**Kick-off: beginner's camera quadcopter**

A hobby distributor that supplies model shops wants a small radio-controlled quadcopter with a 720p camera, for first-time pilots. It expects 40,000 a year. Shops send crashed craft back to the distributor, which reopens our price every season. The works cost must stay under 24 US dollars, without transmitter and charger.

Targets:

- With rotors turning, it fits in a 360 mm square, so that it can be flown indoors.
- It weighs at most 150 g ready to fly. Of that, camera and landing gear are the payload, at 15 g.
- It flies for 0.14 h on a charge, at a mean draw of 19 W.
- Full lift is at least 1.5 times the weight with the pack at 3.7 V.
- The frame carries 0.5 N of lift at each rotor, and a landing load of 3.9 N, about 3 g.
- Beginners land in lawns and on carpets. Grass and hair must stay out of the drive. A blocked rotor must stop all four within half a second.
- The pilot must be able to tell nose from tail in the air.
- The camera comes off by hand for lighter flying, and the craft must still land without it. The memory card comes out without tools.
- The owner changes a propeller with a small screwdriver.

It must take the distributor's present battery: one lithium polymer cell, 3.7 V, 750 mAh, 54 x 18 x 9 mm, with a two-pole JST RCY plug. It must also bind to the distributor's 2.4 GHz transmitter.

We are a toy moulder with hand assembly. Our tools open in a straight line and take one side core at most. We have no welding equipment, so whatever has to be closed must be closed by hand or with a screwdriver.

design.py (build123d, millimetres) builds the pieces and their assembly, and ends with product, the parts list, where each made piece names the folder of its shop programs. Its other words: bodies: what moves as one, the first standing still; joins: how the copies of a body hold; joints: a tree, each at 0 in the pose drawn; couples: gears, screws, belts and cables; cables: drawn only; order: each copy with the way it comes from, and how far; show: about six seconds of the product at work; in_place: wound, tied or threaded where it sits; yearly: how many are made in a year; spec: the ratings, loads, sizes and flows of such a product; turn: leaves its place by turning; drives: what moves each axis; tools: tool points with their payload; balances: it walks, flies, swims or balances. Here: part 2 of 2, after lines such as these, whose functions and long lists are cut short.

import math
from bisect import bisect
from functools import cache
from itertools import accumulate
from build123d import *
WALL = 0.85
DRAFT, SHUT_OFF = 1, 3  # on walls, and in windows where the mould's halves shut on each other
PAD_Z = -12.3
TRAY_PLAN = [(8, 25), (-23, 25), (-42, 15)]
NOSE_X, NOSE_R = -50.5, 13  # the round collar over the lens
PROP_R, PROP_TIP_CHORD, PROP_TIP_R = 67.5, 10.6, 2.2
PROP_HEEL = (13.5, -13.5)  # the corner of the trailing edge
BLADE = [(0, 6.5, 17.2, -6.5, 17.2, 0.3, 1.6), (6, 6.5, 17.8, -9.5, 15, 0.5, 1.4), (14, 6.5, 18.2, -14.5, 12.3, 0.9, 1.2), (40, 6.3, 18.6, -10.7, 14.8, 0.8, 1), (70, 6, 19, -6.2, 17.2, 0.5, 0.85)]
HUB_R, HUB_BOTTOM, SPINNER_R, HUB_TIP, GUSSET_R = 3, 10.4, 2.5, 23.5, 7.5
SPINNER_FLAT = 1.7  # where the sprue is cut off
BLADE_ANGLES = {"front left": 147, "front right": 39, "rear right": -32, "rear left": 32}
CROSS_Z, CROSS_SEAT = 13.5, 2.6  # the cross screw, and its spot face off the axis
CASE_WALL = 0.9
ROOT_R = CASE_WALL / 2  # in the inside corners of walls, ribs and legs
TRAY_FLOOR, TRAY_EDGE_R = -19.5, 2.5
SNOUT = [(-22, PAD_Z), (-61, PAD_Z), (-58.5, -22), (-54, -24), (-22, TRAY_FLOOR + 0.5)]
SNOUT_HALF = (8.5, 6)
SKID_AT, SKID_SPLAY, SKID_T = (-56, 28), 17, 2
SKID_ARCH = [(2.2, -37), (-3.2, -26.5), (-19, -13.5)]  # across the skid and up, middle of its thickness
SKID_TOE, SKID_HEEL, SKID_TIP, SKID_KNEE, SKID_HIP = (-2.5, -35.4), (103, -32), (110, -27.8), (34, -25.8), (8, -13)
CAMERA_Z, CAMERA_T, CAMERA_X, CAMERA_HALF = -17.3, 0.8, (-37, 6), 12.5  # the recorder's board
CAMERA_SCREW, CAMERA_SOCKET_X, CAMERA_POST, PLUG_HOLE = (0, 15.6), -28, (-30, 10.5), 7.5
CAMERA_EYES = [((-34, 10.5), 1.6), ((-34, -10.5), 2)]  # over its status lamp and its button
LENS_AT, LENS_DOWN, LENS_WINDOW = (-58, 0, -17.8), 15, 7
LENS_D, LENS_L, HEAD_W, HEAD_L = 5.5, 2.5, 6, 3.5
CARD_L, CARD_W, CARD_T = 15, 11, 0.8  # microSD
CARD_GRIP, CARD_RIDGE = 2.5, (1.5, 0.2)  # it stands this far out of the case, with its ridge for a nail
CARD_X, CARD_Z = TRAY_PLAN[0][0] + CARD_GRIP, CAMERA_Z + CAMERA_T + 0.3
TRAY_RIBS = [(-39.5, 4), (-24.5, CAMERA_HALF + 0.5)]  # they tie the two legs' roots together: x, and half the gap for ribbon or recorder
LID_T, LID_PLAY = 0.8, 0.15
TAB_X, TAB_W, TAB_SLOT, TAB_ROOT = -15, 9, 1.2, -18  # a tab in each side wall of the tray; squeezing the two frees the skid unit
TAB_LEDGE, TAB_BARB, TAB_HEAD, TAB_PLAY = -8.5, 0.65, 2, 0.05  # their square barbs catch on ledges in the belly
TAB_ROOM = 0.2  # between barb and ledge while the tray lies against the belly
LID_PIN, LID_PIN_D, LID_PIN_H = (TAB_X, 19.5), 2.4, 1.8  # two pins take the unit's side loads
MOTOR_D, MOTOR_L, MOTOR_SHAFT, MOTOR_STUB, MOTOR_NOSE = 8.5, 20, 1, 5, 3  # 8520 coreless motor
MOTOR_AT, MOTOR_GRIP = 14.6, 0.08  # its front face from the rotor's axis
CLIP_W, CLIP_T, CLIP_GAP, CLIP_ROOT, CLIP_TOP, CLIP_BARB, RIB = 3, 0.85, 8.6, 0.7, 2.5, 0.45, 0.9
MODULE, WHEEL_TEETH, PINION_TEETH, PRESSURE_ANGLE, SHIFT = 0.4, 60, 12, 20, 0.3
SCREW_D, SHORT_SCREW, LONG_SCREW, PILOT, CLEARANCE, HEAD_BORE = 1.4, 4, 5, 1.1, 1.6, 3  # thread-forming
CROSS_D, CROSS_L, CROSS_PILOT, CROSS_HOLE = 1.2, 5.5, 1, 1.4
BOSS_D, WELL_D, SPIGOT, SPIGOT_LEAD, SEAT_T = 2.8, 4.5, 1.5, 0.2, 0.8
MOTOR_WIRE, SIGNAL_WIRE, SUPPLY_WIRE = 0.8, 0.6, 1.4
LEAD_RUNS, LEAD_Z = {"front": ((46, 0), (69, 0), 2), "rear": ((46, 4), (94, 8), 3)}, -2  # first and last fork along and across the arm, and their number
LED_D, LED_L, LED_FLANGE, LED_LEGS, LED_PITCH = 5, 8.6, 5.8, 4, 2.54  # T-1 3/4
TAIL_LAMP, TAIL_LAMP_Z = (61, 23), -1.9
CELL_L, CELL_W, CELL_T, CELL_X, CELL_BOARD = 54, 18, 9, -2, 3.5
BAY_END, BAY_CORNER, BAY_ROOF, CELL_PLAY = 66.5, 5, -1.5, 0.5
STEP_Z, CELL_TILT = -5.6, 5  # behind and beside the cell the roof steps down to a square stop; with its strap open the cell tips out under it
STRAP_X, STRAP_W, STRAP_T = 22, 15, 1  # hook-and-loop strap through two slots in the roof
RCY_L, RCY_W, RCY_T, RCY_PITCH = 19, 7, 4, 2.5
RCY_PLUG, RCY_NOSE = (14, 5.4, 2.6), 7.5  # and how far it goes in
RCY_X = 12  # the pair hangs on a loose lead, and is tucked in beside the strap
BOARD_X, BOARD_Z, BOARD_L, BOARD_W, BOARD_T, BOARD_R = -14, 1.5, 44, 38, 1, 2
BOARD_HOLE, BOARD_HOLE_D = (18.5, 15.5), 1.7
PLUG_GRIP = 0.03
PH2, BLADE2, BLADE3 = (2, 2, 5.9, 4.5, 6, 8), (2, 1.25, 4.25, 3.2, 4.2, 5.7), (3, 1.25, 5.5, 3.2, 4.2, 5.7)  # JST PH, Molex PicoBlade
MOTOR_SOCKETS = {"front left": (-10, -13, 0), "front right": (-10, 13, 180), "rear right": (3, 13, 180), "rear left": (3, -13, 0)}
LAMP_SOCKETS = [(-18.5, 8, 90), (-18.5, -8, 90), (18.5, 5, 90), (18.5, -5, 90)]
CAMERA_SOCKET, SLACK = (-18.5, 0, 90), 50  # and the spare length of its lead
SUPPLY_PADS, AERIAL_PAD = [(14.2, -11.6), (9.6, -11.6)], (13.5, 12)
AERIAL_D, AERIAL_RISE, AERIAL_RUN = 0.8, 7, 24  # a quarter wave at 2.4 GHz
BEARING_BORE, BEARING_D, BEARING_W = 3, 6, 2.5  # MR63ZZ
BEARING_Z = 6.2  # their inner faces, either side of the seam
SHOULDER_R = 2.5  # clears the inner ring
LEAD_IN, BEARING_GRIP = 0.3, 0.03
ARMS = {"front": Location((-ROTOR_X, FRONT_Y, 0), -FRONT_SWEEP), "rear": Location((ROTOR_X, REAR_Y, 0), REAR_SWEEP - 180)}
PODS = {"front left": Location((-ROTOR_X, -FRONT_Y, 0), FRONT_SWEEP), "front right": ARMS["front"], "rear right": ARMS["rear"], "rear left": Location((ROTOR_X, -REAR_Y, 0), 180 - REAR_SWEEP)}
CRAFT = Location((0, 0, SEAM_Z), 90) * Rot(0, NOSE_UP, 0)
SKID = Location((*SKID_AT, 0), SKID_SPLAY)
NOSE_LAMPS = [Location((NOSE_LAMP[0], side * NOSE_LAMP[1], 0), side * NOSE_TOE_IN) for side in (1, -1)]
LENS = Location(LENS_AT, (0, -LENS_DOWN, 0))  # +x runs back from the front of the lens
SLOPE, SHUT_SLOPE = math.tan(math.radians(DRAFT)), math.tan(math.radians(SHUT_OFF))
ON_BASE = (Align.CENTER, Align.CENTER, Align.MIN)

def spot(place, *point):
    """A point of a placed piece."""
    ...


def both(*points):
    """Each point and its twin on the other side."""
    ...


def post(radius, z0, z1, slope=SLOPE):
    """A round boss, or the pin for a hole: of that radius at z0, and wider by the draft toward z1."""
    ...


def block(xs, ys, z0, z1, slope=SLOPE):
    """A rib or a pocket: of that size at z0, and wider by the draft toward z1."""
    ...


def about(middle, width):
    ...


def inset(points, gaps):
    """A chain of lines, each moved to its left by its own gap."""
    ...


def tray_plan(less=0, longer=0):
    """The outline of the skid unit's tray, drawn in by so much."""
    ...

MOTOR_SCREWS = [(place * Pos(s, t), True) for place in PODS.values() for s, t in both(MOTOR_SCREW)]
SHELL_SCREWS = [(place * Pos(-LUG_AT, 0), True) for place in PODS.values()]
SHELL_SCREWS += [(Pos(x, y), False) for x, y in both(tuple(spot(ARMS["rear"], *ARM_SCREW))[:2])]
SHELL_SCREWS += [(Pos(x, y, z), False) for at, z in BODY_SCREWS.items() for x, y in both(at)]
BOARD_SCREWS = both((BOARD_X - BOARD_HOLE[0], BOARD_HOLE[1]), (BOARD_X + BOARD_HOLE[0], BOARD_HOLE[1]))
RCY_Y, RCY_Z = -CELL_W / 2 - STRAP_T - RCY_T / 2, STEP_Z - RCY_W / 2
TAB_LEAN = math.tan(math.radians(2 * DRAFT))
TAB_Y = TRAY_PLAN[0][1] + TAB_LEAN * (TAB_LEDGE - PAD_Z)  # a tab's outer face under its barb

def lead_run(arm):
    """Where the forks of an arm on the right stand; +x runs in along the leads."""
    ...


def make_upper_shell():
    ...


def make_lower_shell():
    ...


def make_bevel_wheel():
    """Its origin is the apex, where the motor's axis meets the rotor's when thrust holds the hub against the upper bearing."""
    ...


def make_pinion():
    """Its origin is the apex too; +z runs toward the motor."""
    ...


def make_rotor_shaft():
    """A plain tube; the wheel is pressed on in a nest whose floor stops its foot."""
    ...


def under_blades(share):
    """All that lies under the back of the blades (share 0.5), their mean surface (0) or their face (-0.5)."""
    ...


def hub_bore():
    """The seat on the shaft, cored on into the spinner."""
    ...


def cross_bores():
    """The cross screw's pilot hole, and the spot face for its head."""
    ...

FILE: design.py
@cache
def make_propeller_ccw():
    with BuildPart() as propeller:
        with BuildSketch(Plane.XY.offset(HUB_BOTTOM)) as planform:
            blade = [(HUB_R, -HUB_R - 1.2), PROP_HEEL, (PROP_R, -PROP_TIP_CHORD / 2), (PROP_R, PROP_TIP_CHORD / 2), (9, 5.7)]
            Polygon(*blade, *((-x, -y) for x, y in blade), align=None)
            fillet([v for v in planform.vertices() if abs(v.X) > PROP_R - 1], PROP_TIP_R)
            fillet([v for v in planform.vertices() if abs(abs(v.X) - HUB_R) < 0.01 or abs(abs(v.X) - 9) < 0.01], 4)
            fillet([v for v in planform.vertices() if abs(abs(v.X) - PROP_HEEL[0]) < 0.01], 0.8)
        extrude(amount=HUB_TIP - HUB_BOTTOM)
        add(under_blades(0.5), mode=Mode.INTERSECT)
        add(under_blades(-0.5), mode=Mode.SUBTRACT)
        with BuildSketch(Plane.XZ):
            with BuildLine():
                Polyline(tip := (SPINNER_FLAT / 2, HUB_TIP), (0, HUB_TIP), (0, HUB_BOTTOM), (HUB_R - 0.1, HUB_BOTTOM), (HUB_R, BLADE[0][2]), shoulder := (SPINNER_R, BLADE[0][2] + 1.5))
                Bezier(shoulder, (SPINNER_R - 0.2, HUB_TIP - 2.6), (1.6, HUB_TIP - 0.5), tip)
            make_face()
        revolve(axis=Axis.Z)
        with BuildSketch(Plane.XZ):  # a gusset under each blade
            Polygon((0, CROSS_Z), (HUB_R - 0.5, CROSS_Z), (GUSSET_R, BLADE[0][2] - 0.2), (0, BLADE[0][2] - 0.2), align=None)
            mirror(about=Plane.YZ)
        extrude(amount=RIB / 2, both=True)
        add([hub_bore(), *cross_bores()], mode=Mode.SUBTRACT)
    return propeller.part


@cache
def make_propeller_cw():
    """The other hand, with the spot face on the same side."""
    with BuildPart() as propeller:
        add(mirror(make_propeller_ccw(), about=Plane.YZ, mode=Mode.PRIVATE))
    return propeller.part


# ---------------------------------------------------------------- skid unit
def skid_arch(out):
    """The arch of the leg in the skid's own frame, moved outward from the middle of its thickness."""
    middle = Edge.make_three_point_arc(*(Vector(-10, y, z) for y, z in SKID_ARCH))
    return Edge.make_three_point_arc(*(middle @ t + (middle @ t - middle.arc_center).normalized() * out for t in (0, 0.5, 1)))


def skid_band(inner, outer):
    """The arch between two distances from its middle, along the whole skid."""
    a, b = skid_arch(inner), skid_arch(outer)
    return Solid.extrude(Face(Wire([a, Edge.make_line(a @ 1, b @ 1), b, Edge.make_line(b @ 0, a @ 0)])), (130, 0, 0))


def skid_outline():
    with BuildSketch() as outline:
        Polygon(SKID_TOE, SKID_HEEL, SKID_TIP, SKID_KNEE, (SKID_KNEE[0] - 2, SKID_HIP[1]), SKID_HIP, align=None)
        for corner, radius in ((SKID_TOE, 4), (SKID_KNEE, 4), (SKID_TIP, 0.5), (SKID_HEEL, 5)):
            fillet(outline.vertices().sort_by_distance((*corner, 0))[0], radius)
    return outline.sketch


def over_floor():
    """All that lies above the floor, in the craft's own frame."""
    return Solid.make_box(300, 300, 60, Plane((-150, -150, 0))).moved(CRAFT.inverse())


@cache
def skid():
    with BuildPart() as leg:
        with BuildSketch(Plane.XZ):
            add(skid_outline())
        extrude(amount=30, both=True)
        add(skid_band(-SKID_T / 2, SKID_T / 2), mode=Mode.INTERSECT)
    return leg.part.moved(SKID) & over_floor()


@cache
def camera_hull(wall=0):
    """Tray and snout of the camera case; with a wall, the room inside."""
    top = PAD_Z + bool(wall)
    with BuildPart() as hull:
        with BuildSketch(Plane.XY.offset(top)):
            add(tray_plan(wall))
        extrude(amount=TRAY_FLOOR + wall - top, taper=2 * DRAFT)
        fillet(hull.edges().group_by(Axis.Z)[0], TRAY_EDGE_R - wall)
        with BuildPart() as snout:
            with BuildSketch(Plane.XZ):
                side = inset([Vector(p) for p in SNOUT[1:]], [wall] * 3)
                lean = (side[0] - side[1]) / (side[0] - side[1]).Y
                Polygon((SNOUT[0][0], top), side[0] + lean * (top - side[0].Y), *side[1:-1], (SNOUT[-1][0], side[-1].Y), align=None)
            extrude(amount=20, both=True)
            with BuildSketch(Plane.YZ):
                (wide, narrow), chin = SNOUT_HALF, SNOUT[3][1] - 1
                Polygon((wide - wall, top), (wall - wide, top), (wall - narrow, chin), (narrow - wall, chin), align=None)
            extrude(amount=-70, mode=Mode.INTERSECT)
            fillet([e for e in snout.edges() if e.center().Z < top - 0.1 and e.center().X < SNOUT[0][0] - 0.1], 2 - wall)
    return hull.part


def lens_window(length=8):
    with BuildPart() as window:
        with BuildSketch(Plane.YZ.offset(LENS_AT[0] + 0.8)):
            with Locations((0, LENS_AT[2])):
                RectangleRounded(LENS_WINDOW, LENS_WINDOW - 0.4, 1.5)
        extrude(amount=-length, taper=-DRAFT)
    return window.part


def tab_slots():
    """A slot in the tray's wall on each side of a tab."""
    return [block(about(x, TAB_SLOT), (way * (TAB_Y - 3), way * (TAB_Y + 1)), TAB_ROOT, PAD_Z + 1, SLOPE / 2) for x in about(TAB_X, TAB_W + TAB_SLOT) for way in (1, -1)]


def tab():
    """The right tab's upper end: the wall runs on into the belly, and ends in a barb with a lead-in and a square back."""
    face, back = TRAY_PLAN[0][1], TAB_LEDGE + TAB_ROOM
    top = back + TAB_HEAD
    with BuildPart() as leaf:
        with BuildSketch(Plane.YZ.offset(TAB_X)):
            Polygon((face - CASE_WALL, PAD_Z), (face, PAD_Z), (TAB_Y, back), (TAB_Y + TAB_BARB, back), (TAB_Y + TAB_BARB, back + 0.4), (TAB_Y - 0.2, top), (face - CASE_WALL + TAB_LEAN * (top - PAD_Z), top), align=None)
        extrude(amount=TAB_W / 2 - 0.1, both=True)
    return leaf.part


def card_slot():
    return block(about(TRAY_PLAN[0][0], 3), about(0, CARD_W + 0.8), CARD_Z - 0.2, PAD_Z + 1, SHUT_SLOPE)


HEAD_X = spot(LENS, LENS_L + HEAD_L / 2, 0, 0).X  # the middle of the lens head


@cache
def make_skid_unit():
    floor = TRAY_FLOOR + CASE_WALL
    with BuildPart() as inside:
        with Locations(*both(CAMERA_SCREW)):
            add(post(WELL_D / 2 + 0.2, CAMERA_Z, TRAY_FLOOR))
        with Locations(*both(CAMERA_POST)):
            add(post(0.7, CAMERA_Z, TRAY_FLOOR - 3))
        for x, gap in TRAY_RIBS:
            add(block(about(x, RIB), about(0, 60), PAD_Z - LID_T - LID_PLAY, -26, SLOPE / 2))
            add(block(about(x, 2 * RIB), about(0, 2 * gap), CAMERA_Z - 0.15, 0), mode=Mode.SUBTRACT)
        add(block(about(HEAD_X, 1.2), about(0, 20), LENS_AT[2] + 2, -26))  # the lens head's cradle
        with Locations(LENS * Pos(LENS_L + HEAD_L / 2, 0, HEAD_W / 2)):
            Box(2 * HEAD_L, HEAD_W + 0.1, 2 * HEAD_W, mode=Mode.SUBTRACT)
    with BuildPart() as room:
        add(camera_hull(CASE_WALL))
        add(inside.part, mode=Mode.SUBTRACT)
        fillet(room.edges(Select.NEW).filter_by_position(Axis.Z, SNOUT[3][1], floor + ROOT_R), ROOT_R)  # the roots of ribs and bosses, and on up the walls
    with BuildPart() as unit:
        add(camera_hull())
        with Locations((NOSE_X, 0, PAD_Z - CASE_WALL)):
            Cylinder(NOSE_R, CASE_WALL, align=ON_BASE)
        crotch = [unit.edges().sort_by_distance((TRAY_PLAN[-1][0], side * SNOUT_HALF[0], (PAD_Z + TRAY_FLOOR) / 2))[0] for side in (1, -1)]
        fillet(unit.edges(Select.NEW).group_by(Axis.Z)[0] + crotch, ROOT_R)  # under the collar, and where the snout meets the tray
        add([skid(), skid().mirror(Plane.XZ)])
        fillet([edge for edge in unit.edges(Select.NEW) if edge.length > 2 * SKID_T], ROOT_R)  # over and under each leg's root
        add(room.part, mode=Mode.SUBTRACT)
        add([lens_window(), *tab_slots()], mode=Mode.SUBTRACT)
        add([right := tab(), right.mirror(Plane.XZ)])
        with Locations(*both(CAMERA_SCREW)):
            add([post(HEAD_BORE / 2, CAMERA_Z - RIB, TRAY_FLOOR - 1, 0), post(CLEARANCE / 2, CAMERA_Z, TRAY_FLOOR, 0)], mode=Mode.SUBTRACT)
        for at, d in CAMERA_EYES:
            with Locations(at):
                add(post(d / 2, floor + 0.5, TRAY_FLOOR - 2, 0), mode=Mode.SUBTRACT)
        add(card_slot(), mode=Mode.SUBTRACT)
    return unit.part


@cache
def make_camera_lid():
    under, board = PAD_Z - LID_T, CAMERA_Z + CAMERA_T
    with BuildPart() as lid:
        with BuildSketch(Plane.XY.offset(under)):
            add(tray_plan(CASE_WALL + LID_PLAY + 0.05))
            with Locations((NOSE_X + 2.5, 0)):
                RectangleRounded(22, 2 * (SNOUT_HALF[0] - CASE_WALL - 0.5), 1.5)
            with Locations((TRAY_PLAN[0][0] - 1, 0)):
                Rectangle(2, CARD_W + 0.5)
            with Locations(*both((TAB_X, TRAY_PLAN[0][1]))):
                Rectangle(TAB_W + 1, 2 * (CASE_WALL + 2 * TAB_BARB), mode=Mode.SUBTRACT)
            with Locations((CAMERA_SOCKET_X, 0)):
                RectangleRounded(BLADE3[3] + 1, BLADE3[2] + 1, 0.5, mode=Mode.SUBTRACT)
        extrude(amount=LID_T)
        add(block((TRAY_PLAN[0][0] - CASE_WALL, TRAY_PLAN[0][0]), about(0, CARD_W + 0.5), CARD_Z + CARD_T + 0.3, under, 0))  # closes the slot over the card
        add(block(about(HEAD_X - 1, CASE_WALL), about(0, HEAD_W - 2), spot(LENS, LENS_L + HEAD_L / 2 + 0.5, 0, HEAD_W / 2).Z + 0.05, under, 0))  # keeps the lens head down
        with Locations(*both(CAMERA_POST)):
            add(post(0.7, board, under))
        with Locations(*both(LID_PIN)):
            point = PAD_Z + LID_PIN_H
            add([post(LID_PIN_D / 2, point - 2 * LEAD_IN, PAD_Z, 0), post(LID_PIN_D / 2 - LEAD_IN, point, point - 2 * LEAD_IN, 0.5)])
        with Locations(*both(CAMERA_SCREW)):
            add(post(BOSS_D / 2 + 0.2, board, under))
            add([post(PILOT / 2, board, PAD_Z, 0), post(PILOT / 2, board + LEAD_IN, board, 0.6)], mode=Mode.SUBTRACT)
    return lid.part


# ---------------------------------------------------------------- control board
BOARD = Pos(BOARD_X, 0, BOARD_Z)


@cache
def make_control_board():
    with BuildPart() as board:
        with BuildSketch():
            RectangleRounded(BOARD_L, BOARD_W, BOARD_R)
            with GridLocations(2 * BOARD_HOLE[0], 2 * BOARD_HOLE[1], 2, 2):
                Circle(BOARD_HOLE_D / 2, mode=Mode.SUBTRACT)
        extrude(amount=BOARD_T)
    return board.part


# ---------------------------------------------------------------- bought parts
def make_motor_can():
    with BuildPart() as can:
        with Locations((0, 0, -MOTOR_L)):
            Cylinder(MOTOR_D / 2, MOTOR_L, align=ON_BASE)
        fillet(can.edges().group_by(Axis.Z)[-1], 0.4)
        Cylinder(MOTOR_NOSE / 2, 0.5, align=ON_BASE)
        with Locations((0, 0, -MOTOR_L)):
            Cylinder(MOTOR_D / 2 - 0.5, 0.8, mode=Mode.SUBTRACT)  # the brush cap lies inside the rim
        with Locations((0, 0, 0.5)):
            Hole(MOTOR_SHAFT / 2 + 0.03, MOTOR_L - 1.5)
    return can.part


def make_motor_shaft():
    with BuildPart() as shaft:
        add(post(MOTOR_SHAFT / 2, 3 - MOTOR_L, MOTOR_STUB, 0))
        chamfer(shaft.edges().group_by(Axis.Z)[-1], 0.1)
    return shaft.part


def make_bearing_inner():
    with BuildPart() as ring:
        Cylinder(BEARING_BORE / 2 + 0.45, BEARING_W, align=ON_BASE)
        Hole(BEARING_BORE / 2)
    return ring.part


def make_bearing_outer():
    """With its two shields."""
    with BuildPart() as ring:
        Cylinder(BEARING_D / 2, BEARING_W, align=ON_BASE)
        chamfer(ring.edges().filter_by(GeomType.CIRCLE), 0.1)
        Hole(BEARING_BORE / 2 + 0.5)
        with Locations((0, 0, 0), (0, 0, BEARING_W)):
            Cylinder(SHOULDER_R + 0.05, 0.4, mode=Mode.SUBTRACT)
    return ring.part


def tapping_screw(d, length):
    """Pan head with a cross recess; the origin is under the head."""
    head, high = 0.95 * d, 0.83 * d
    with BuildPart() as screw:
        with BuildSketch(Plane.XZ):
            Polygon((0, -length), (0.1 * d, -length), (d / 2, 0.8 * d - length), (d / 2, 0), (head, 0), (head, 0.48 * d), (0.68 * d, high), (0, high), align=None)
        revolve(axis=Axis.Z)
        with BuildSketch(Plane.XY.offset(high)):
            Rectangle(d, 0.22 * d)
            Rectangle(0.22 * d, d)
        extrude(amount=-0.45 * d, mode=Mode.SUBTRACT)
    return screw.part


def make_short_screw():
    return tapping_screw(SCREW_D, SHORT_SCREW)


def make_long_screw():
    return tapping_screw(SCREW_D, LONG_SCREW)


def make_cross_screw():
    return tapping_screw(CROSS_D, CROSS_L)


def make_lamp():
    with BuildPart() as lamp:
        Cylinder(LED_D / 2, LED_L, align=ON_BASE)
        fillet(lamp.edges().group_by(Axis.Z)[-1], LED_D / 2 - 0.05)
        Cylinder(LED_FLANGE / 2, 1, align=ON_BASE)
        with Locations((-LED_PITCH / 2, 0, -LED_LEGS), (LED_PITCH / 2, 0, -LED_LEGS)):
            Box(0.5, 0.5, LED_LEGS, align=ON_BASE)
    return lamp.part


def socket(poles, pitch, length, width, height, mated):
    """An upright header with its keyway."""
    with BuildPart() as header:
        Box(length, width, height, align=ON_BASE)
        with Locations((0, 0, 1.2)):
            Box(length - 1, width - 1, height, align=ON_BASE, mode=Mode.SUBTRACT)
        with Locations((0, -width / 2, 1.2)):
            Box(1, 1.2, height, align=ON_BASE, mode=Mode.SUBTRACT)
    return header.part


def plug(poles, pitch, length, width, height, mated):
    """Its crimp housing, where it sits in the header."""
    with BuildPart() as housing:
        with Locations((0, 0, 1.2)):
            Box(length - 1 + PLUG_GRIP, width - 1 + PLUG_GRIP, mated - 1.2, align=ON_BASE)
        with Locations((0, 0.5 - width / 2, 1.6)):
            Box(0.9, 0.9, mated - 1.6, align=ON_BASE)  # the key
        with Locations((0, 0, mated - 0.6)):
            Box(length - 0.2, width - 1, 0.6, align=ON_BASE)  # the finger grip
    return housing.part


def make_motor_socket():
    return socket(*PH2)


def make_motor_plug():
    return plug(*PH2)


def make_lamp_socket():
    return socket(*BLADE2)


def make_lamp_plug():
    return plug(*BLADE2)


def make_camera_socket():
    return socket(*BLADE3)


def make_camera_plug():
    return plug(*BLADE3)


def make_aerial():
    with BuildPart() as aerial:
        with BuildLine(Plane.XZ):
            FilletPolyline((0, 0), (0, AERIAL_RISE), (AERIAL_RUN, AERIAL_RISE), radius=3)
        with BuildSketch():
            Circle(AERIAL_D / 2)
        sweep()
    return aerial.part


def make_battery():
    """The pouch, and its protection board under tape at the leads' end."""
    with BuildPart() as cell:
        Box(CELL_L - CELL_BOARD, CELL_W, CELL_T, align=(Align.MIN, Align.CENTER, Align.MIN))
        fillet(cell.edges(), 0.8)
        with BuildSketch(Plane.XZ):
            with Locations((CELL_L, 0)):
                RectangleRounded(2 * CELL_BOARD, CELL_T, 0.8, align=(Align.MAX, Align.MIN))
        extrude(amount=CELL_W / 2 - 1.5, both=True)
    return cell.part


def make_battery_strap():
    """As closed round the cell and the bay's roof; its ends lap under the cell."""
    under, over = BAY_ROOF - CELL_T, BAY_ROOF + WALL
    with BuildPart() as strap:
        with BuildSketch(Plane.YZ):
            with Locations((0, (under + over) / 2)):
                RectangleRounded(CELL_W + 2 * STRAP_T, over - under + 2 * STRAP_T, STRAP_T + 0.4)
                Rectangle(CELL_W, over - under, mode=Mode.SUBTRACT)
            with Locations((0, under - STRAP_T)):
                Rectangle(CELL_W - 2 * STRAP_T, STRAP_T, align=(Align.CENTER, Align.MAX))
        extrude(amount=STRAP_W / 2, both=True)
    return strap.part


def make_battery_socket():
    """The half on the craft's lead; the mouth looks along +x."""
    with BuildPart() as shroud:
        Box(RCY_L, RCY_T, RCY_W, align=(Align.MIN, Align.CENTER, Align.CENTER))
        with Locations((RCY_L, 0, 0)):
            Box(2 * RCY_NOSE, RCY_PLUG[2] - PLUG_GRIP, RCY_PLUG[1] - PLUG_GRIP, mode=Mode.SUBTRACT)
    return shroud.part


def make_battery_plug():
    """Its nose is the origin."""
    with BuildPart() as housing:
        Box(RCY_PLUG[0], RCY_PLUG[2], RCY_PLUG[1], align=(Align.MIN, Align.CENTER, Align.CENTER))
        chamfer(housing.faces().sort_by(Axis.X)[0].edges(), LEAD_IN)
    return housing.part


def make_recorder():
    """The camera's board with its chips, card holder and socket."""
    top = CAMERA_Z + CAMERA_T
    with BuildPart() as module:
        with BuildSketch(Plane.XY.offset(CAMERA_Z)):
            with Locations((sum(CAMERA_X) / 2, 0)):
                RectangleRounded(CAMERA_X[1] - CAMERA_X[0], 2 * CAMERA_HALF, 1)
            with Locations((CAMERA_SCREW[0], 0)):
                RectangleRounded(6, 2 * CAMERA_SCREW[1] + 5, 1)
            with Locations(*both(CAMERA_SCREW)):
                Circle(CLEARANCE / 2, mode=Mode.SUBTRACT)
        extrude(amount=CAMERA_T)
        add(block((CARD_X - CARD_L - 1, CAMERA_X[1]), about(0, CARD_W + 3), top, top + 1.6, 0))
        add(block((CARD_X - CARD_L, CARD_X), about(0, CARD_W - PLUG_GRIP), CARD_Z, CARD_Z + CARD_T - PLUG_GRIP, 0), mode=Mode.SUBTRACT)
        add(block(about(-17, 9), about(0, 9), top, top + 1, 0))  # video processor
        add(block(about(-35, 3), about(0, 8), top, top + 1, 0))  # the ribbon's socket
        add([block(about(x, d + 0.6), about(y, d), CAMERA_Z - 0.8, CAMERA_Z, 0) for (x, y), d in CAMERA_EYES])
        with Locations(Location((CAMERA_SOCKET_X, 0, top), 90)):
            add(socket(*BLADE3))
    return module.part


def make_lens_head():
    """It looks along +z."""
    with BuildPart() as head:
        with Locations((0, 0, -LENS_L - HEAD_L)):
            Box(HEAD_W, HEAD_W, HEAD_L, align=ON_BASE)
        with BuildSketch(Plane.XZ):
            Polygon((0, -0.5), (0, -LENS_L), (LENS_D / 2, -LENS_L), (LENS_D / 2, -0.2), (LENS_D / 2 - 0.2, 0), (LENS_D / 2 - 0.8, 0), (0.8, -0.7), align=None)
        revolve(axis=Axis.Z)
    return head.part


def make_memory_card():
    with BuildPart() as card:
        with BuildSketch():
            half = CARD_W / 2
            Polygon((0, half), (-CARD_L, half), (-CARD_L, 1.3 - half), (-9.5, 1.3 - half), (-8.5, -half), (0, -half), align=None)
        extrude(amount=CARD_T)
        add(block((-CARD_RIDGE[0], 0), about(0, CARD_W), CARD_T, CARD_T + CARD_RIDGE[1], 0))
    return card.part


# ---------------------------------------------------------------- where the pieces stand
SENSE = {"front left": 1, "front right": -1, "rear right": 1, "rear left": -1}  # 1: anticlockwise from above
PROPELLERS = {name: f"{name.capitalize()} propeller-1" for name in PODS}
ROTORS = {name: Location(place.position, BLADE_ANGLES[name]) for name, place in PODS.items()}
MOTOR = Location((MOTOR_AT, 0, 0), (0, -90, 0))
PINION = Location((0, 0, 0), (0, 90, 0)) * Rot(0, 0, 180 / PINION_TEETH)
BEARINGS = [place * Pos(0, 0, z) for z in (-BEARING_Z - BEARING_W, BEARING_Z) for place in PODS.values()]
CROSS_SCREW = Location((0, -CROSS_SEAT, CROSS_Z), (90, 0, 0))
FROM_BELOW = Rot(180, 0, 0)
LAMPS = [place * Rot(0, -90, 0) for place in NOSE_LAMPS] + [Pos(x, y, TAIL_LAMP_Z) * FROM_BELOW * Rot(0, 0, -90) for x, y in both(TAIL_LAMP)]
on_board = lambda x, y, turn=0: BOARD * Location((x, y, BOARD_T), turn)
MOTOR_PLUGS = [on_board(*MOTOR_SOCKETS[name]) for name in PODS]
LAMP_PLUGS = [on_board(*place) for place in LAMP_SOCKETS]
CAMERA_PLUGS = [on_board(*CAMERA_SOCKET), Location((CAMERA_SOCKET_X, 0, CAMERA_Z + CAMERA_T), 90)]
CELL_Z, PLUG_X = BAY_ROOF - CELL_T, RCY_X + RCY_L - RCY_NOSE

if __name__ == "__main__":
    can, spindle, pinion, wheel, shaft = make_motor_can(), make_motor_shaft(), make_pinion(), make_bevel_wheel(), make_rotor_shaft()
    inner_ring, outer_ring, lamp = make_bearing_inner(), make_bearing_outer(), make_lamp()
    short_screw, long_screw, cross_screw = make_short_screw(), make_long_screw(), make_cross_screw()
    motor_socket, motor_plug, lamp_socket, lamp_plug, camera_plug = make_motor_socket(), make_motor_plug(), make_lamp_socket(), make_lamp_plug(), make_camera_plug()
    assembly = Compound(children=[
        CRAFT * make_lower_shell(),  # Lower shell-1
        CRAFT * make_upper_shell(),  # Upper shell-1
        CRAFT * ROTORS["front left"] * make_propeller_ccw(),  # Front left propeller-1
        CRAFT * ROTORS["front right"] * make_propeller_cw(),  # Front right propeller-1
        CRAFT * ROTORS["rear right"] * make_propeller_ccw(),  # Rear right propeller-1
        CRAFT * ROTORS["rear left"] * make_propeller_cw(),  # Rear left propeller-1
        *[CRAFT * place * CROSS_SCREW * cross_screw for place in ROTORS.values()],  # Cross screw
        *[CRAFT * place * shaft for place in ROTORS.values()],  # Rotor shaft
        *[CRAFT * place * wheel for place in PODS.values()],  # Bevel wheel
        *[CRAFT * place * PINION * pinion for place in PODS.values()],  # Pinion
        *[CRAFT * place * MOTOR * can for place in PODS.values()],  # Motor can
        *[CRAFT * place * MOTOR * spindle for place in PODS.values()],  # Motor shaft
        *[CRAFT * place * inner_ring for place in BEARINGS],  # Bearing inner ring
        *[CRAFT * place * outer_ring for place in BEARINGS],  # Bearing outer ring
        *[CRAFT * place * Pos(0, 0, -SPIGOT - SEAT_T) * FROM_BELOW * long_screw for place, _ in SHELL_SCREWS],  # Shell screw
        *[CRAFT * place * Pos(0, 0, -SPIGOT - SEAT_T) * FROM_BELOW * short_screw for place, _ in MOTOR_SCREWS],  # Arm screw
        *[CRAFT * place * lamp for place in LAMPS[:2]],  # Nose lamp
        *[CRAFT * place * lamp for place in LAMPS[2:]],  # Tail lamp
        CRAFT * BOARD * make_control_board(),  # Control board-1
        *[CRAFT * Pos(x, y, BOARD_Z + BOARD_T) * short_screw for x, y in BOARD_SCREWS],  # Board screw
        *[CRAFT * place * motor_socket for place in MOTOR_PLUGS],  # Motor socket
        *[CRAFT * place * motor_plug for place in MOTOR_PLUGS],  # Motor plug
        *[CRAFT * place * lamp_socket for place in LAMP_PLUGS],  # Lamp socket
        *[CRAFT * place * lamp_plug for place in LAMP_PLUGS],  # Lamp plug
        CRAFT * CAMERA_PLUGS[0] * make_camera_socket(),  # Camera socket-1
        *[CRAFT * place * camera_plug for place in CAMERA_PLUGS],  # Camera plug
        CRAFT * on_board(*AERIAL_PAD) * make_aerial(),  # Aerial-1
        CRAFT * Pos(CELL_X, 0, CELL_Z) * make_battery(),  # Battery-1
        CRAFT * Pos(STRAP_X, 0, 0) * make_battery_strap(),  # Battery strap-1
        CRAFT * Pos(RCY_X, RCY_Y, RCY_Z) * make_battery_socket(),  # Battery socket-1
        CRAFT * Pos(PLUG_X, RCY_Y, RCY_Z) * make_battery_plug(),  # Battery plug-1
        CRAFT * make_skid_unit(),  # Skid unit-1
        CRAFT * make_camera_lid(),  # Camera lid-1
        CRAFT * make_recorder(),  # Recorder-1
        CRAFT * LENS * Rot(0, -90, 0) * make_lens_head(),  # Lens head-1
        CRAFT * Pos(CARD_X, 0, CARD_Z) * make_memory_card(),  # Memory card-1
        *[CRAFT * Pos(x, y, CAMERA_Z - RIB) * FROM_BELOW * long_screw for x, y in both(CAMERA_SCREW)],  # Camera screw
    ])


def at(point):
    """A point of the craft, as it stands."""
    return [round(v, 3) for v in spot(CRAFT, *point)]


def way(direction, place=Location()):
    """A direction of the craft or of a piece in it, as it stands."""
    return [round(v, 5) for v in spot(CRAFT * place, *direction) - spot(CRAFT * place, 0, 0, 0)]


def lead(d, colour, *corners):
    """A wire along straight runs, with bends of 3.5 diameters."""
    corners = [Vector(c) for c in corners]
    runs = [(b - a).normalized() for a, b in zip(corners, corners[1:])]
    points = [(corners[0], runs[0])]
    for corner, before, after in zip(corners[1:], runs, runs[1:]):
        turn = math.radians(before.get_angle(after))
        reach = max(3.5 * d * math.tan(turn / 2), 0.8)
        points += [(corner - before * reach, before), (corner + after * reach, after)]
    points.append((corners[-1], runs[-1]))
    return {"d": d, "finish": f"{colour} plastic", "through": [["frame", at(point), way(run)] for point, run in points]}


def motor_leads(name, plug_place):
    """From the brush cap through the arm's forks, up beside the board, and down into the plug; red or white goes to pin 1, the plus."""
    arm, side = name.split()[0], math.copysign(1, plug_place.position.Y)
    first, *_, last = lead_run(arm)
    for pole, colour in zip((-1, 1), ("white", "black") if SENSE[name] > 0 else ("red", "blue")):
        end = spot(plug_place, pole * PH2[1] / 2, 0, PH2[5])
        across, y, top = math.copysign(1, end.X - plug_place.position.X), BOARD_W / 2 + 1.2, end.Z + 3.3
        cap = [spot(ARMS[arm], MOTOR_AT + MOTOR_L + more, 1.7 * across, 0) for more in (-0.4, 3)]
        forks = [spot(place, more, across * (MOTOR_WIRE / 2 - 0.03), LEAD_Z) for place, more in ((first, -2.5), (last, 3))]
        run = [*cap, *forks, Vector(end.X, y + 4.5, LEAD_Z), Vector(end.X, y, LEAD_Z), Vector(end.X, y, top)]
        yield lead(MOTOR_WIRE, colour, *((p.X, side * p.Y, p.Z) for p in run), (end.X, end.Y, top), end)

def lamp_leads(place, plug_place):
    side, nose = math.copysign(1, place.position.Y), place.position.X < 0
    for pole, colour in zip((-1, 1), ("red", "black")):
        end = plug_place.position + Vector(0, pole * BLADE2[1] / 2, BLADE2[5])
        leg, bend = (spot(place, pole * LED_PITCH / 2, 0, -LED_LEGS - more) for more in (0, 2.6))
        top = end.Z + 2.5
        run = [(bend.X, side * 12, bend.Z), (end.X - 9, end.Y, bend.Z + 2), (end.X - 5.5, end.Y, top)] if nose else [(bend.X - 8, bend.Y - side * 6, bend.Z + 2), (end.X + 20, end.Y, top)]
        yield lead(SIGNAL_WIRE, colour, leg, bend, *run, (end.X, end.Y, top), end)


def supply_leads():
    """From the cell round to its plug; and from the socket forward, loose, and up through the bay's roof into the board."""
    for pole, colour, (pad_x, pad_y) in zip((1, -1), ("red", "black"), SUPPLY_PADS):
        z, back, x = RCY_Z + pole * RCY_PITCH / 2, CELL_X + CELL_L, BOARD_X + pad_x
        outlet, turn = (RCY_Y + 11, z + RCY_PITCH / 2), back + 6
        yield lead(SUPPLY_WIRE, colour, (back, *outlet), (turn, *outlet), (turn, RCY_Y, z), (PLUG_X + RCY_PLUG[0], RCY_Y, z))
        yield lead(SUPPLY_WIRE, colour, (RCY_X, RCY_Y, z), (x, pad_y, z), (x, pad_y, BOARD_Z))


def camera_leads():
    """Three cores from the recorder up through the belly, in a loop that lets the skid unit come down to be unplugged; and the ribbon to the lens head."""
    for pole, colour in zip((-1, 0, 1), ("red", "black", "yellow")):
        end, start = (place.position + Vector(0, pole * BLADE3[1], BLADE3[5]) for place in CAMERA_PLUGS)
        x, low, top = BOARD_X - BOARD_L / 2 - SLACK / 2, start.Z + 5, end.Z + 2.5
        yield lead(SIGNAL_WIRE, colour, start, (start.X, start.Y, low), (x, start.Y, low), (x, start.Y, top), (end.X, end.Y, top), end)
    ribbon_z = CAMERA_Z + CAMERA_T + 0.5
    yield lead(0.3, "brown", spot(LENS, LENS_L + HEAD_L, 0, 0), spot(LENS, LENS_L + HEAD_L + 4, 0, 0), (CAMERA_X[0] - 4, 0, ribbon_z), (CAMERA_X[0] + 0.5, 0, ribbon_z))


def copies(name, count, first=1):
    return [f"{name}-{k}" for k in range(first, first + count)]


def put(names, direction, travel, place=Location()):
    return {"put": [names] if isinstance(names, str) else names, "from": way(direction, place), "travel": travel}


UP, DOWN, AFT = (0, 0, 1), (0, 0, -1), (1, 0, 0)
EACH = list(enumerate(PODS, 1))
RATIO = WHEEL_TEETH / PINION_TEETH
MOTOR_NAME = "coreless motor 8.5 x 20, shaft 1, 3.7 V, 46000 rpm"
BEARING_NAME = "ball bearing MR63ZZ 3 x 6 x 2.5"
spin = lambda turns: {f"{name} rotor": 360 * turns for name in PODS}

product = {
    "name": "Geared camera quadcopter",
    "yearly": 40000,
    "pieces": {
        "Lower shell": {"folder": "lower_shell", "material": "PP", "finish": "#ffe61a plastic"},
        "Upper shell": {"folder": "upper_shell", "material": "PP", "finish": "#ffe61a plastic"},
        "Front left propeller": {"folder": "propeller_ccw", "material": "PP", "finish": "#ffee33 plastic"},
        "Front right propeller": {"folder": "propeller_cw", "material": "PP", "finish": "#ffee33 plastic"},
        "Rear right propeller": {"folder": "propeller_ccw", "material": "PP", "finish": "black plastic"},
        "Rear left propeller": {"folder": "propeller_cw", "material": "PP", "finish": "black plastic"},
        "Rotor shaft": {"folder": "rotor_shaft", "material": "steel C45", "finish": "blackened steel"},
        "Bevel wheel": {"folder": "bevel_wheel", "material": "acetal (POM)", "finish": "white plastic"},
        "Pinion": {"folder": "pinion", "material": "PA6", "finish": "#e8dfc0 plastic"},
        "Skid unit": {"folder": "skid_unit", "material": "PA6-GF30", "finish": "black plastic"},
        "Camera lid": {"folder": "camera_lid", "material": "PA6", "finish": "black plastic"},
        "Control board": {"folder": "control_board", "material": "FR4", "finish": "green plastic"},
        # The motors are ordered in both hands, with leads of 75 in front and 115 behind.
        "Motor can": {"bought": MOTOR_NAME, "material": "steel, nickel plated", "finish": "nickel", "grams": 5.47},
        "Motor shaft": {"bought": MOTOR_NAME, "material": "stainless steel", "finish": "steel", "grams": 0.18},
        "Bearing inner ring": {"bought": BEARING_NAME, "material": "bearing steel", "finish": "steel", "grams": 0.09},
        "Bearing outer ring": {"bought": BEARING_NAME, "material": "bearing steel", "finish": "steel", "grams": 0.19},
        "Shell screw": {"bought": f"TAPPING {SCREW_D}x{LONG_SCREW}"},
        "Arm screw": {"bought": f"TAPPING {SCREW_D}x{SHORT_SCREW}"},
        "Board screw": {"bought": f"TAPPING {SCREW_D}x{SHORT_SCREW}"},
        "Camera screw": {"bought": f"TAPPING {SCREW_D}x{LONG_SCREW}"},
        "Cross screw": {"bought": f"TAPPING {CROSS_D}x{CROSS_L}"},
        "Nose lamp": {"bought": "white LED 5 mm, 3 V 20 mA", "material": "epoxy", "finish": "clear", "grams": 0.25},
        "Tail lamp": {"bought": "red LED 5 mm, 2 V 20 mA", "material": "epoxy", "finish": "red plastic", "grams": 0.25},
        "Motor socket": {"bought": "JST PH header B2B-PH-K, 2 poles, 2 A", "material": "nylon", "finish": "white plastic", "grams": 0.13},
        "Motor plug": {"bought": "JST PH plug PHR-2, 2 poles, 2 A", "material": "nylon", "finish": "white plastic", "grams": 0.1},
        "Lamp socket": {"bought": "Molex PicoBlade header 53047-0210, 2 poles, 1 A", "material": "nylon", "finish": "white plastic", "grams": 0.06},
        "Lamp plug": {"bought": "Molex PicoBlade plug 51021-0200, 2 poles, 1 A", "material": "nylon", "finish": "white plastic", "grams": 0.04},
        "Camera socket": {"bought": "Molex PicoBlade header 53047-0310, 3 poles, 1 A", "material": "nylon", "finish": "white plastic", "grams": 0.08},
        "Camera plug": {"bought": "Molex PicoBlade plug 51021-0300, 3 poles, 1 A", "material": "nylon", "finish": "white plastic", "grams": 0.05},
        "Aerial": {"bought": "wire aerial 2.4 GHz, 31 mm", "material": "copper wire in pvc", "finish": "white plastic", "grams": 0.06},
        "Battery": {"bought": "lithium polymer battery with protection board, one cell, 3.7 V 750 mAh 25C, 54 x 18 x 9", "material": "foil pouch, lithium polymer", "finish": "silver foil", "grams": 18.75},
        "Battery strap": {"bought": f"hook-and-loop strap, back to back, {STRAP_W} x 80", "material": "nylon fabric", "finish": "dark grey fabric", "grams": 0.6},
        "Battery plug": {"bought": "JST RCY plug, 2 poles", "material": "nylon", "finish": "red plastic", "grams": 0.3},
        "Battery socket": {"bought": "JST RCY socket, 2 poles", "material": "nylon", "finish": "red plastic", "grams": 0.45},
        "Recorder": {"bought": "720p video recorder module with microSD holder, 3.7 V 0.25 A", "material": "circuit board", "finish": "green plastic", "grams": 3},
        "Lens head": {"bought": "camera head 1.3 megapixel with lens and ribbon, 6 x 6", "material": "plastic and glass", "finish": "dark grey plastic", "grams": 0.4},
        "Memory card": {"bought": "microSD card 4 GB", "material": "epoxy", "finish": "black plastic", "grams": 0.25},
    },
    "bodies": {
        "frame": ["Lower shell-1", "Upper shell-1"],
        **{f"{name} rotor": [PROPELLERS[name], f"Rotor shaft-{k}", f"Bevel wheel-{k}", f"Cross screw-{k}", f"Bearing inner ring-{k}", f"Bearing inner ring-{k + 4}"] for k, name in EACH},
        **{f"{name} motor": [f"Motor shaft-{k}", f"Pinion-{k}"] for k, name in EACH},
    },
    "joins": [
        *([f"Rotor shaft-{k}", f"Bevel wheel-{k}", "press"] for k, _ in EACH),
        *([f"Pinion-{k}", f"Motor shaft-{k}", "press"] for k, _ in EACH),
        # Bearings are a light push on the shaft, by their inner rings, before it goes into the pod: the shells' shoulders hold them
        *([f"Rotor shaft-{k}", f"Bearing inner ring-{k + more}", "press"] for k, _ in EACH for more in (0, 4)),
        *([f"Bearing outer ring-{k + more}", shell, "press"] for k, _ in EACH for more, shell in ((0, "Lower shell-1"), (4, "Upper shell-1"))),
        *([f"Motor can-{k}", "Lower shell-1", "snap"] for k, _ in EACH),
        *([part, "Control board-1", "solder"] for part in copies("Motor socket", 4) + copies("Lamp socket", 4) + ["Camera socket-1", "Aerial-1"]),
        # Plugs and card are held by the springs of their contacts
        *([f"{kind} plug-{k}", f"{kind} socket-{k}", "press"] for kind, count in (("Motor", 4), ("Lamp", 4), ("Camera", 1), ("Battery", 1)) for k in range(1, count + 1)),
        ["Camera plug-2", "Recorder-1", "press"],
        ["Memory card-1", "Recorder-1", "press"],
        ["Lens head-1", "Skid unit-1", "glue"],
        ["Battery socket-1", "Lower shell-1", "snap"],
        ["Battery strap-1", "Battery-1", "tie"],
        ["Battery strap-1", "Lower shell-1", "tie"],
        ["Skid unit-1", "Lower shell-1", "snap"],
    ],
    "joints": [
        *({"name": f"{name} rotor", "type": "hinge", "on": "frame", "moves": f"{name} rotor", "at": at(PODS[name].position), "axis": way((0, 0, SENSE[name]))} for name in PODS),
        *({"name": f"{name} motor", "type": "hinge", "on": "frame", "moves": f"{name} motor", "at": at(spot(PODS[name], MOTOR_AT, 0, 0)), "axis": way((-SENSE[name], 0, 0), PODS[name])} for name in PODS),
    ],
    "couples": [{"follows": f"{name} motor", "drive": f"{name} rotor", "ratio": RATIO, "between": [f"Pinion-{k}", f"Bevel wheel-{k}"]} for k, name in EACH],
    # 0.76 mN m an ampere, less 0.12 A without load, through 5 : 1 at 90 %; 0.55 ohm with switch and shunt. Hover takes 1.05 A at 5100 rpm.
    # Full throttle gives 0.58 N a rotor at 6800 rpm and 1.8 A (the rating): 1.75 times the weight at 3.7 V, 1.5 at 3.4 V. The peak is the current limit of 2 A.
    "drives": [{"joint": f"{name} rotor", "by": [f"Motor can-{k}", f"Motor shaft-{k}"], "rated": 0.0057, "peak": 0.0064, "speed": 40800, "brake": False} for k, name in EACH],
    "tools": [{"on": "Lower shell-1", "at": at((TAB_X, 0, PAD_Z)), "payload_kg": 0.015}],
    "balances": True,
    # Rails
    #   VBAT, 3.7 V, 4.5 A in still hover, 7.5 A at full throttle, 8.3 A peak: cell with its protection board > RCY plug and socket > two 22 AWG leads > J1 and the 10 A fuse F1, J2 > the board's inner planes.
    #     The RCY is the plug that this craft's cells and charger come with. JST rates it at 3 A for good; it runs above that for the nine minutes of a flight, in the open air.
    #     There is no switch: lifting the RCY pair out on its lead and pulling it apart cuts the drives. The controller's firmware, which is not part of this design, stops them when the radio is lost or the cell is low.
    #   2.8 V, 40 mA: regulator U4 > controller U1, gyroscope and accelerometer U2, radio U3 with the aerial on J12, current amplifiers U5 to U8.
    # Loads on VBAT
    #   Motors: low-side switches Q1 to Q4 (5 A) with freewheel diodes > J3 to J6 > a pair of leads in each arm. No brakes or encoders.
    #     Each switch returns through a shunt of 20 milliohm, whose amplifier (U5 to U8, 0.4 V an ampere) U1 reads in the middle of each pulse. It narrows the pulses to a mean of 3.7 V at most, and further to hold a motor at 2 A,
    #     and stops all four when one stays at that limit for 0.3 s: a blocked rotor, which would draw 6.7 A.
    #   Nose lamps on J7 and J8 through Q5, tail lamps on J9 and J10 through Q6, under 20 mA each on a full cell, a pair of leads each.
    #   Recorder, 0.25 A: J11 > supply, ground and trigger cores; it feeds the lens head through the ribbon.
    "cables": [
        *(wire for name, place in zip(PODS, MOTOR_PLUGS) for wire in motor_leads(name, place)),
        *(wire for place, plug_place in zip(LAMPS, LAMP_PLUGS) for wire in lamp_leads(place, plug_place)),
        *supply_leads(),
        *camera_leads(),
    ],
    "order": [
        {"put": ["Lower shell-1"]},
        *(step for k, name in EACH for step in (
            {"group": f"{name} motor", "steps": [{"put": [f"Motor can-{k}", f"Motor shaft-{k}"]}, put(f"Pinion-{k}", (-1, 0, 0), 10, PODS[name])]},
            put(f"@{name} motor", UP, 20),
            {"group": f"{name} shaft", "steps": [
                {"put": [f"Rotor shaft-{k}"]},
                put(f"Bevel wheel-{k}", DOWN, 20),
                put([f"Bearing outer ring-{k}", f"Bearing inner ring-{k}"], DOWN, 10),
                put([f"Bearing outer ring-{k + 4}", f"Bearing inner ring-{k + 4}"], UP, 20),
            ]},
            put(f"@{name} shaft", UP, 25),
        )),
        put(copies("Nose lamp", 2) + copies("Tail lamp", 2), UP, 20),
        {"group": "board", "steps": [{"put": ["Control board-1"]}, put(copies("Motor socket", 4) + copies("Lamp socket", 4) + ["Camera socket-1", "Aerial-1"], UP, 15)]},
        put("@board", UP, 20),
        put(copies("Board screw", 4), UP, 15),
        put(copies("Motor plug", 4) + copies("Lamp plug", 4) + ["Camera plug-1"], UP, 15),
        put("Upper shell-1", UP, 40),
        put(copies("Arm screw", len(MOTOR_SCREWS)) + copies("Shell screw", len(SHELL_SCREWS)), DOWN, 25),
        put(list(PROPELLERS.values()), UP, 20),
        *(put(f"Cross screw-{k}", (0, -1, 0), 12, ROTORS[name]) for k, name in EACH),
        {"group": "camera", "steps": [
            {"put": ["Skid unit-1"]},
            put(["Lens head-1", "Recorder-1"], UP, 20),
            put("Camera lid-1", UP, 15),
            put(copies("Camera screw", 2), DOWN, 25),
            put("Camera plug-2", UP, 10),  # it hangs from the belly on its lead, and goes in just before the unit is clipped on
            put("Memory card-1", AFT, 20),
        ]},
        put("@camera", DOWN, 20),
        {"put": ["Battery-1"], "turn": {"at": at((CELL_X, 0, BAY_ROOF)), "axis": way((0, 1, 0)), "angle": CELL_TILT}, "path": [way((CARD_X + 1.2 - CELL_X, 0, 0), Rot(0, CELL_TILT, 0)), way((0, 0, -18))]},
        # The strap is threaded, and the socket's leads are pushed up through the roof and soldered, while the shells are still open
        {"put": ["Battery strap-1"], "in_place": "tied"},
        {"group": "battery lead", "steps": [{"put": ["Battery socket-1"]}, put("Battery plug-1", AFT, RCY_NOSE + 2)]},
        put("@battery lead", DOWN, 15),
    ],
    "show": [
        {"light": True, "seconds": 0.5},
        {"move": spin(1), "seconds": 1.5},
        {"move": spin(9), "seconds": 3, "steady": True},
        {"move": spin(10), "seconds": 1},
    ],
    "spec": {
        "grams": 135, "volts": 3.7, "watts": 19, "run_hours": 0.14,
        # A landing at 3 g, and most of each rotor's full thrust.
        "loads": [{"on": "Lower shell-1", "newtons": 3.9, "way": [0, 0, -1], "at": at((BOARD_X, 0, PAD_Z))}, *({"on": copy, "newtons": 0.5, "way": way(UP)} for copy in PROPELLERS.values())],
    },
}
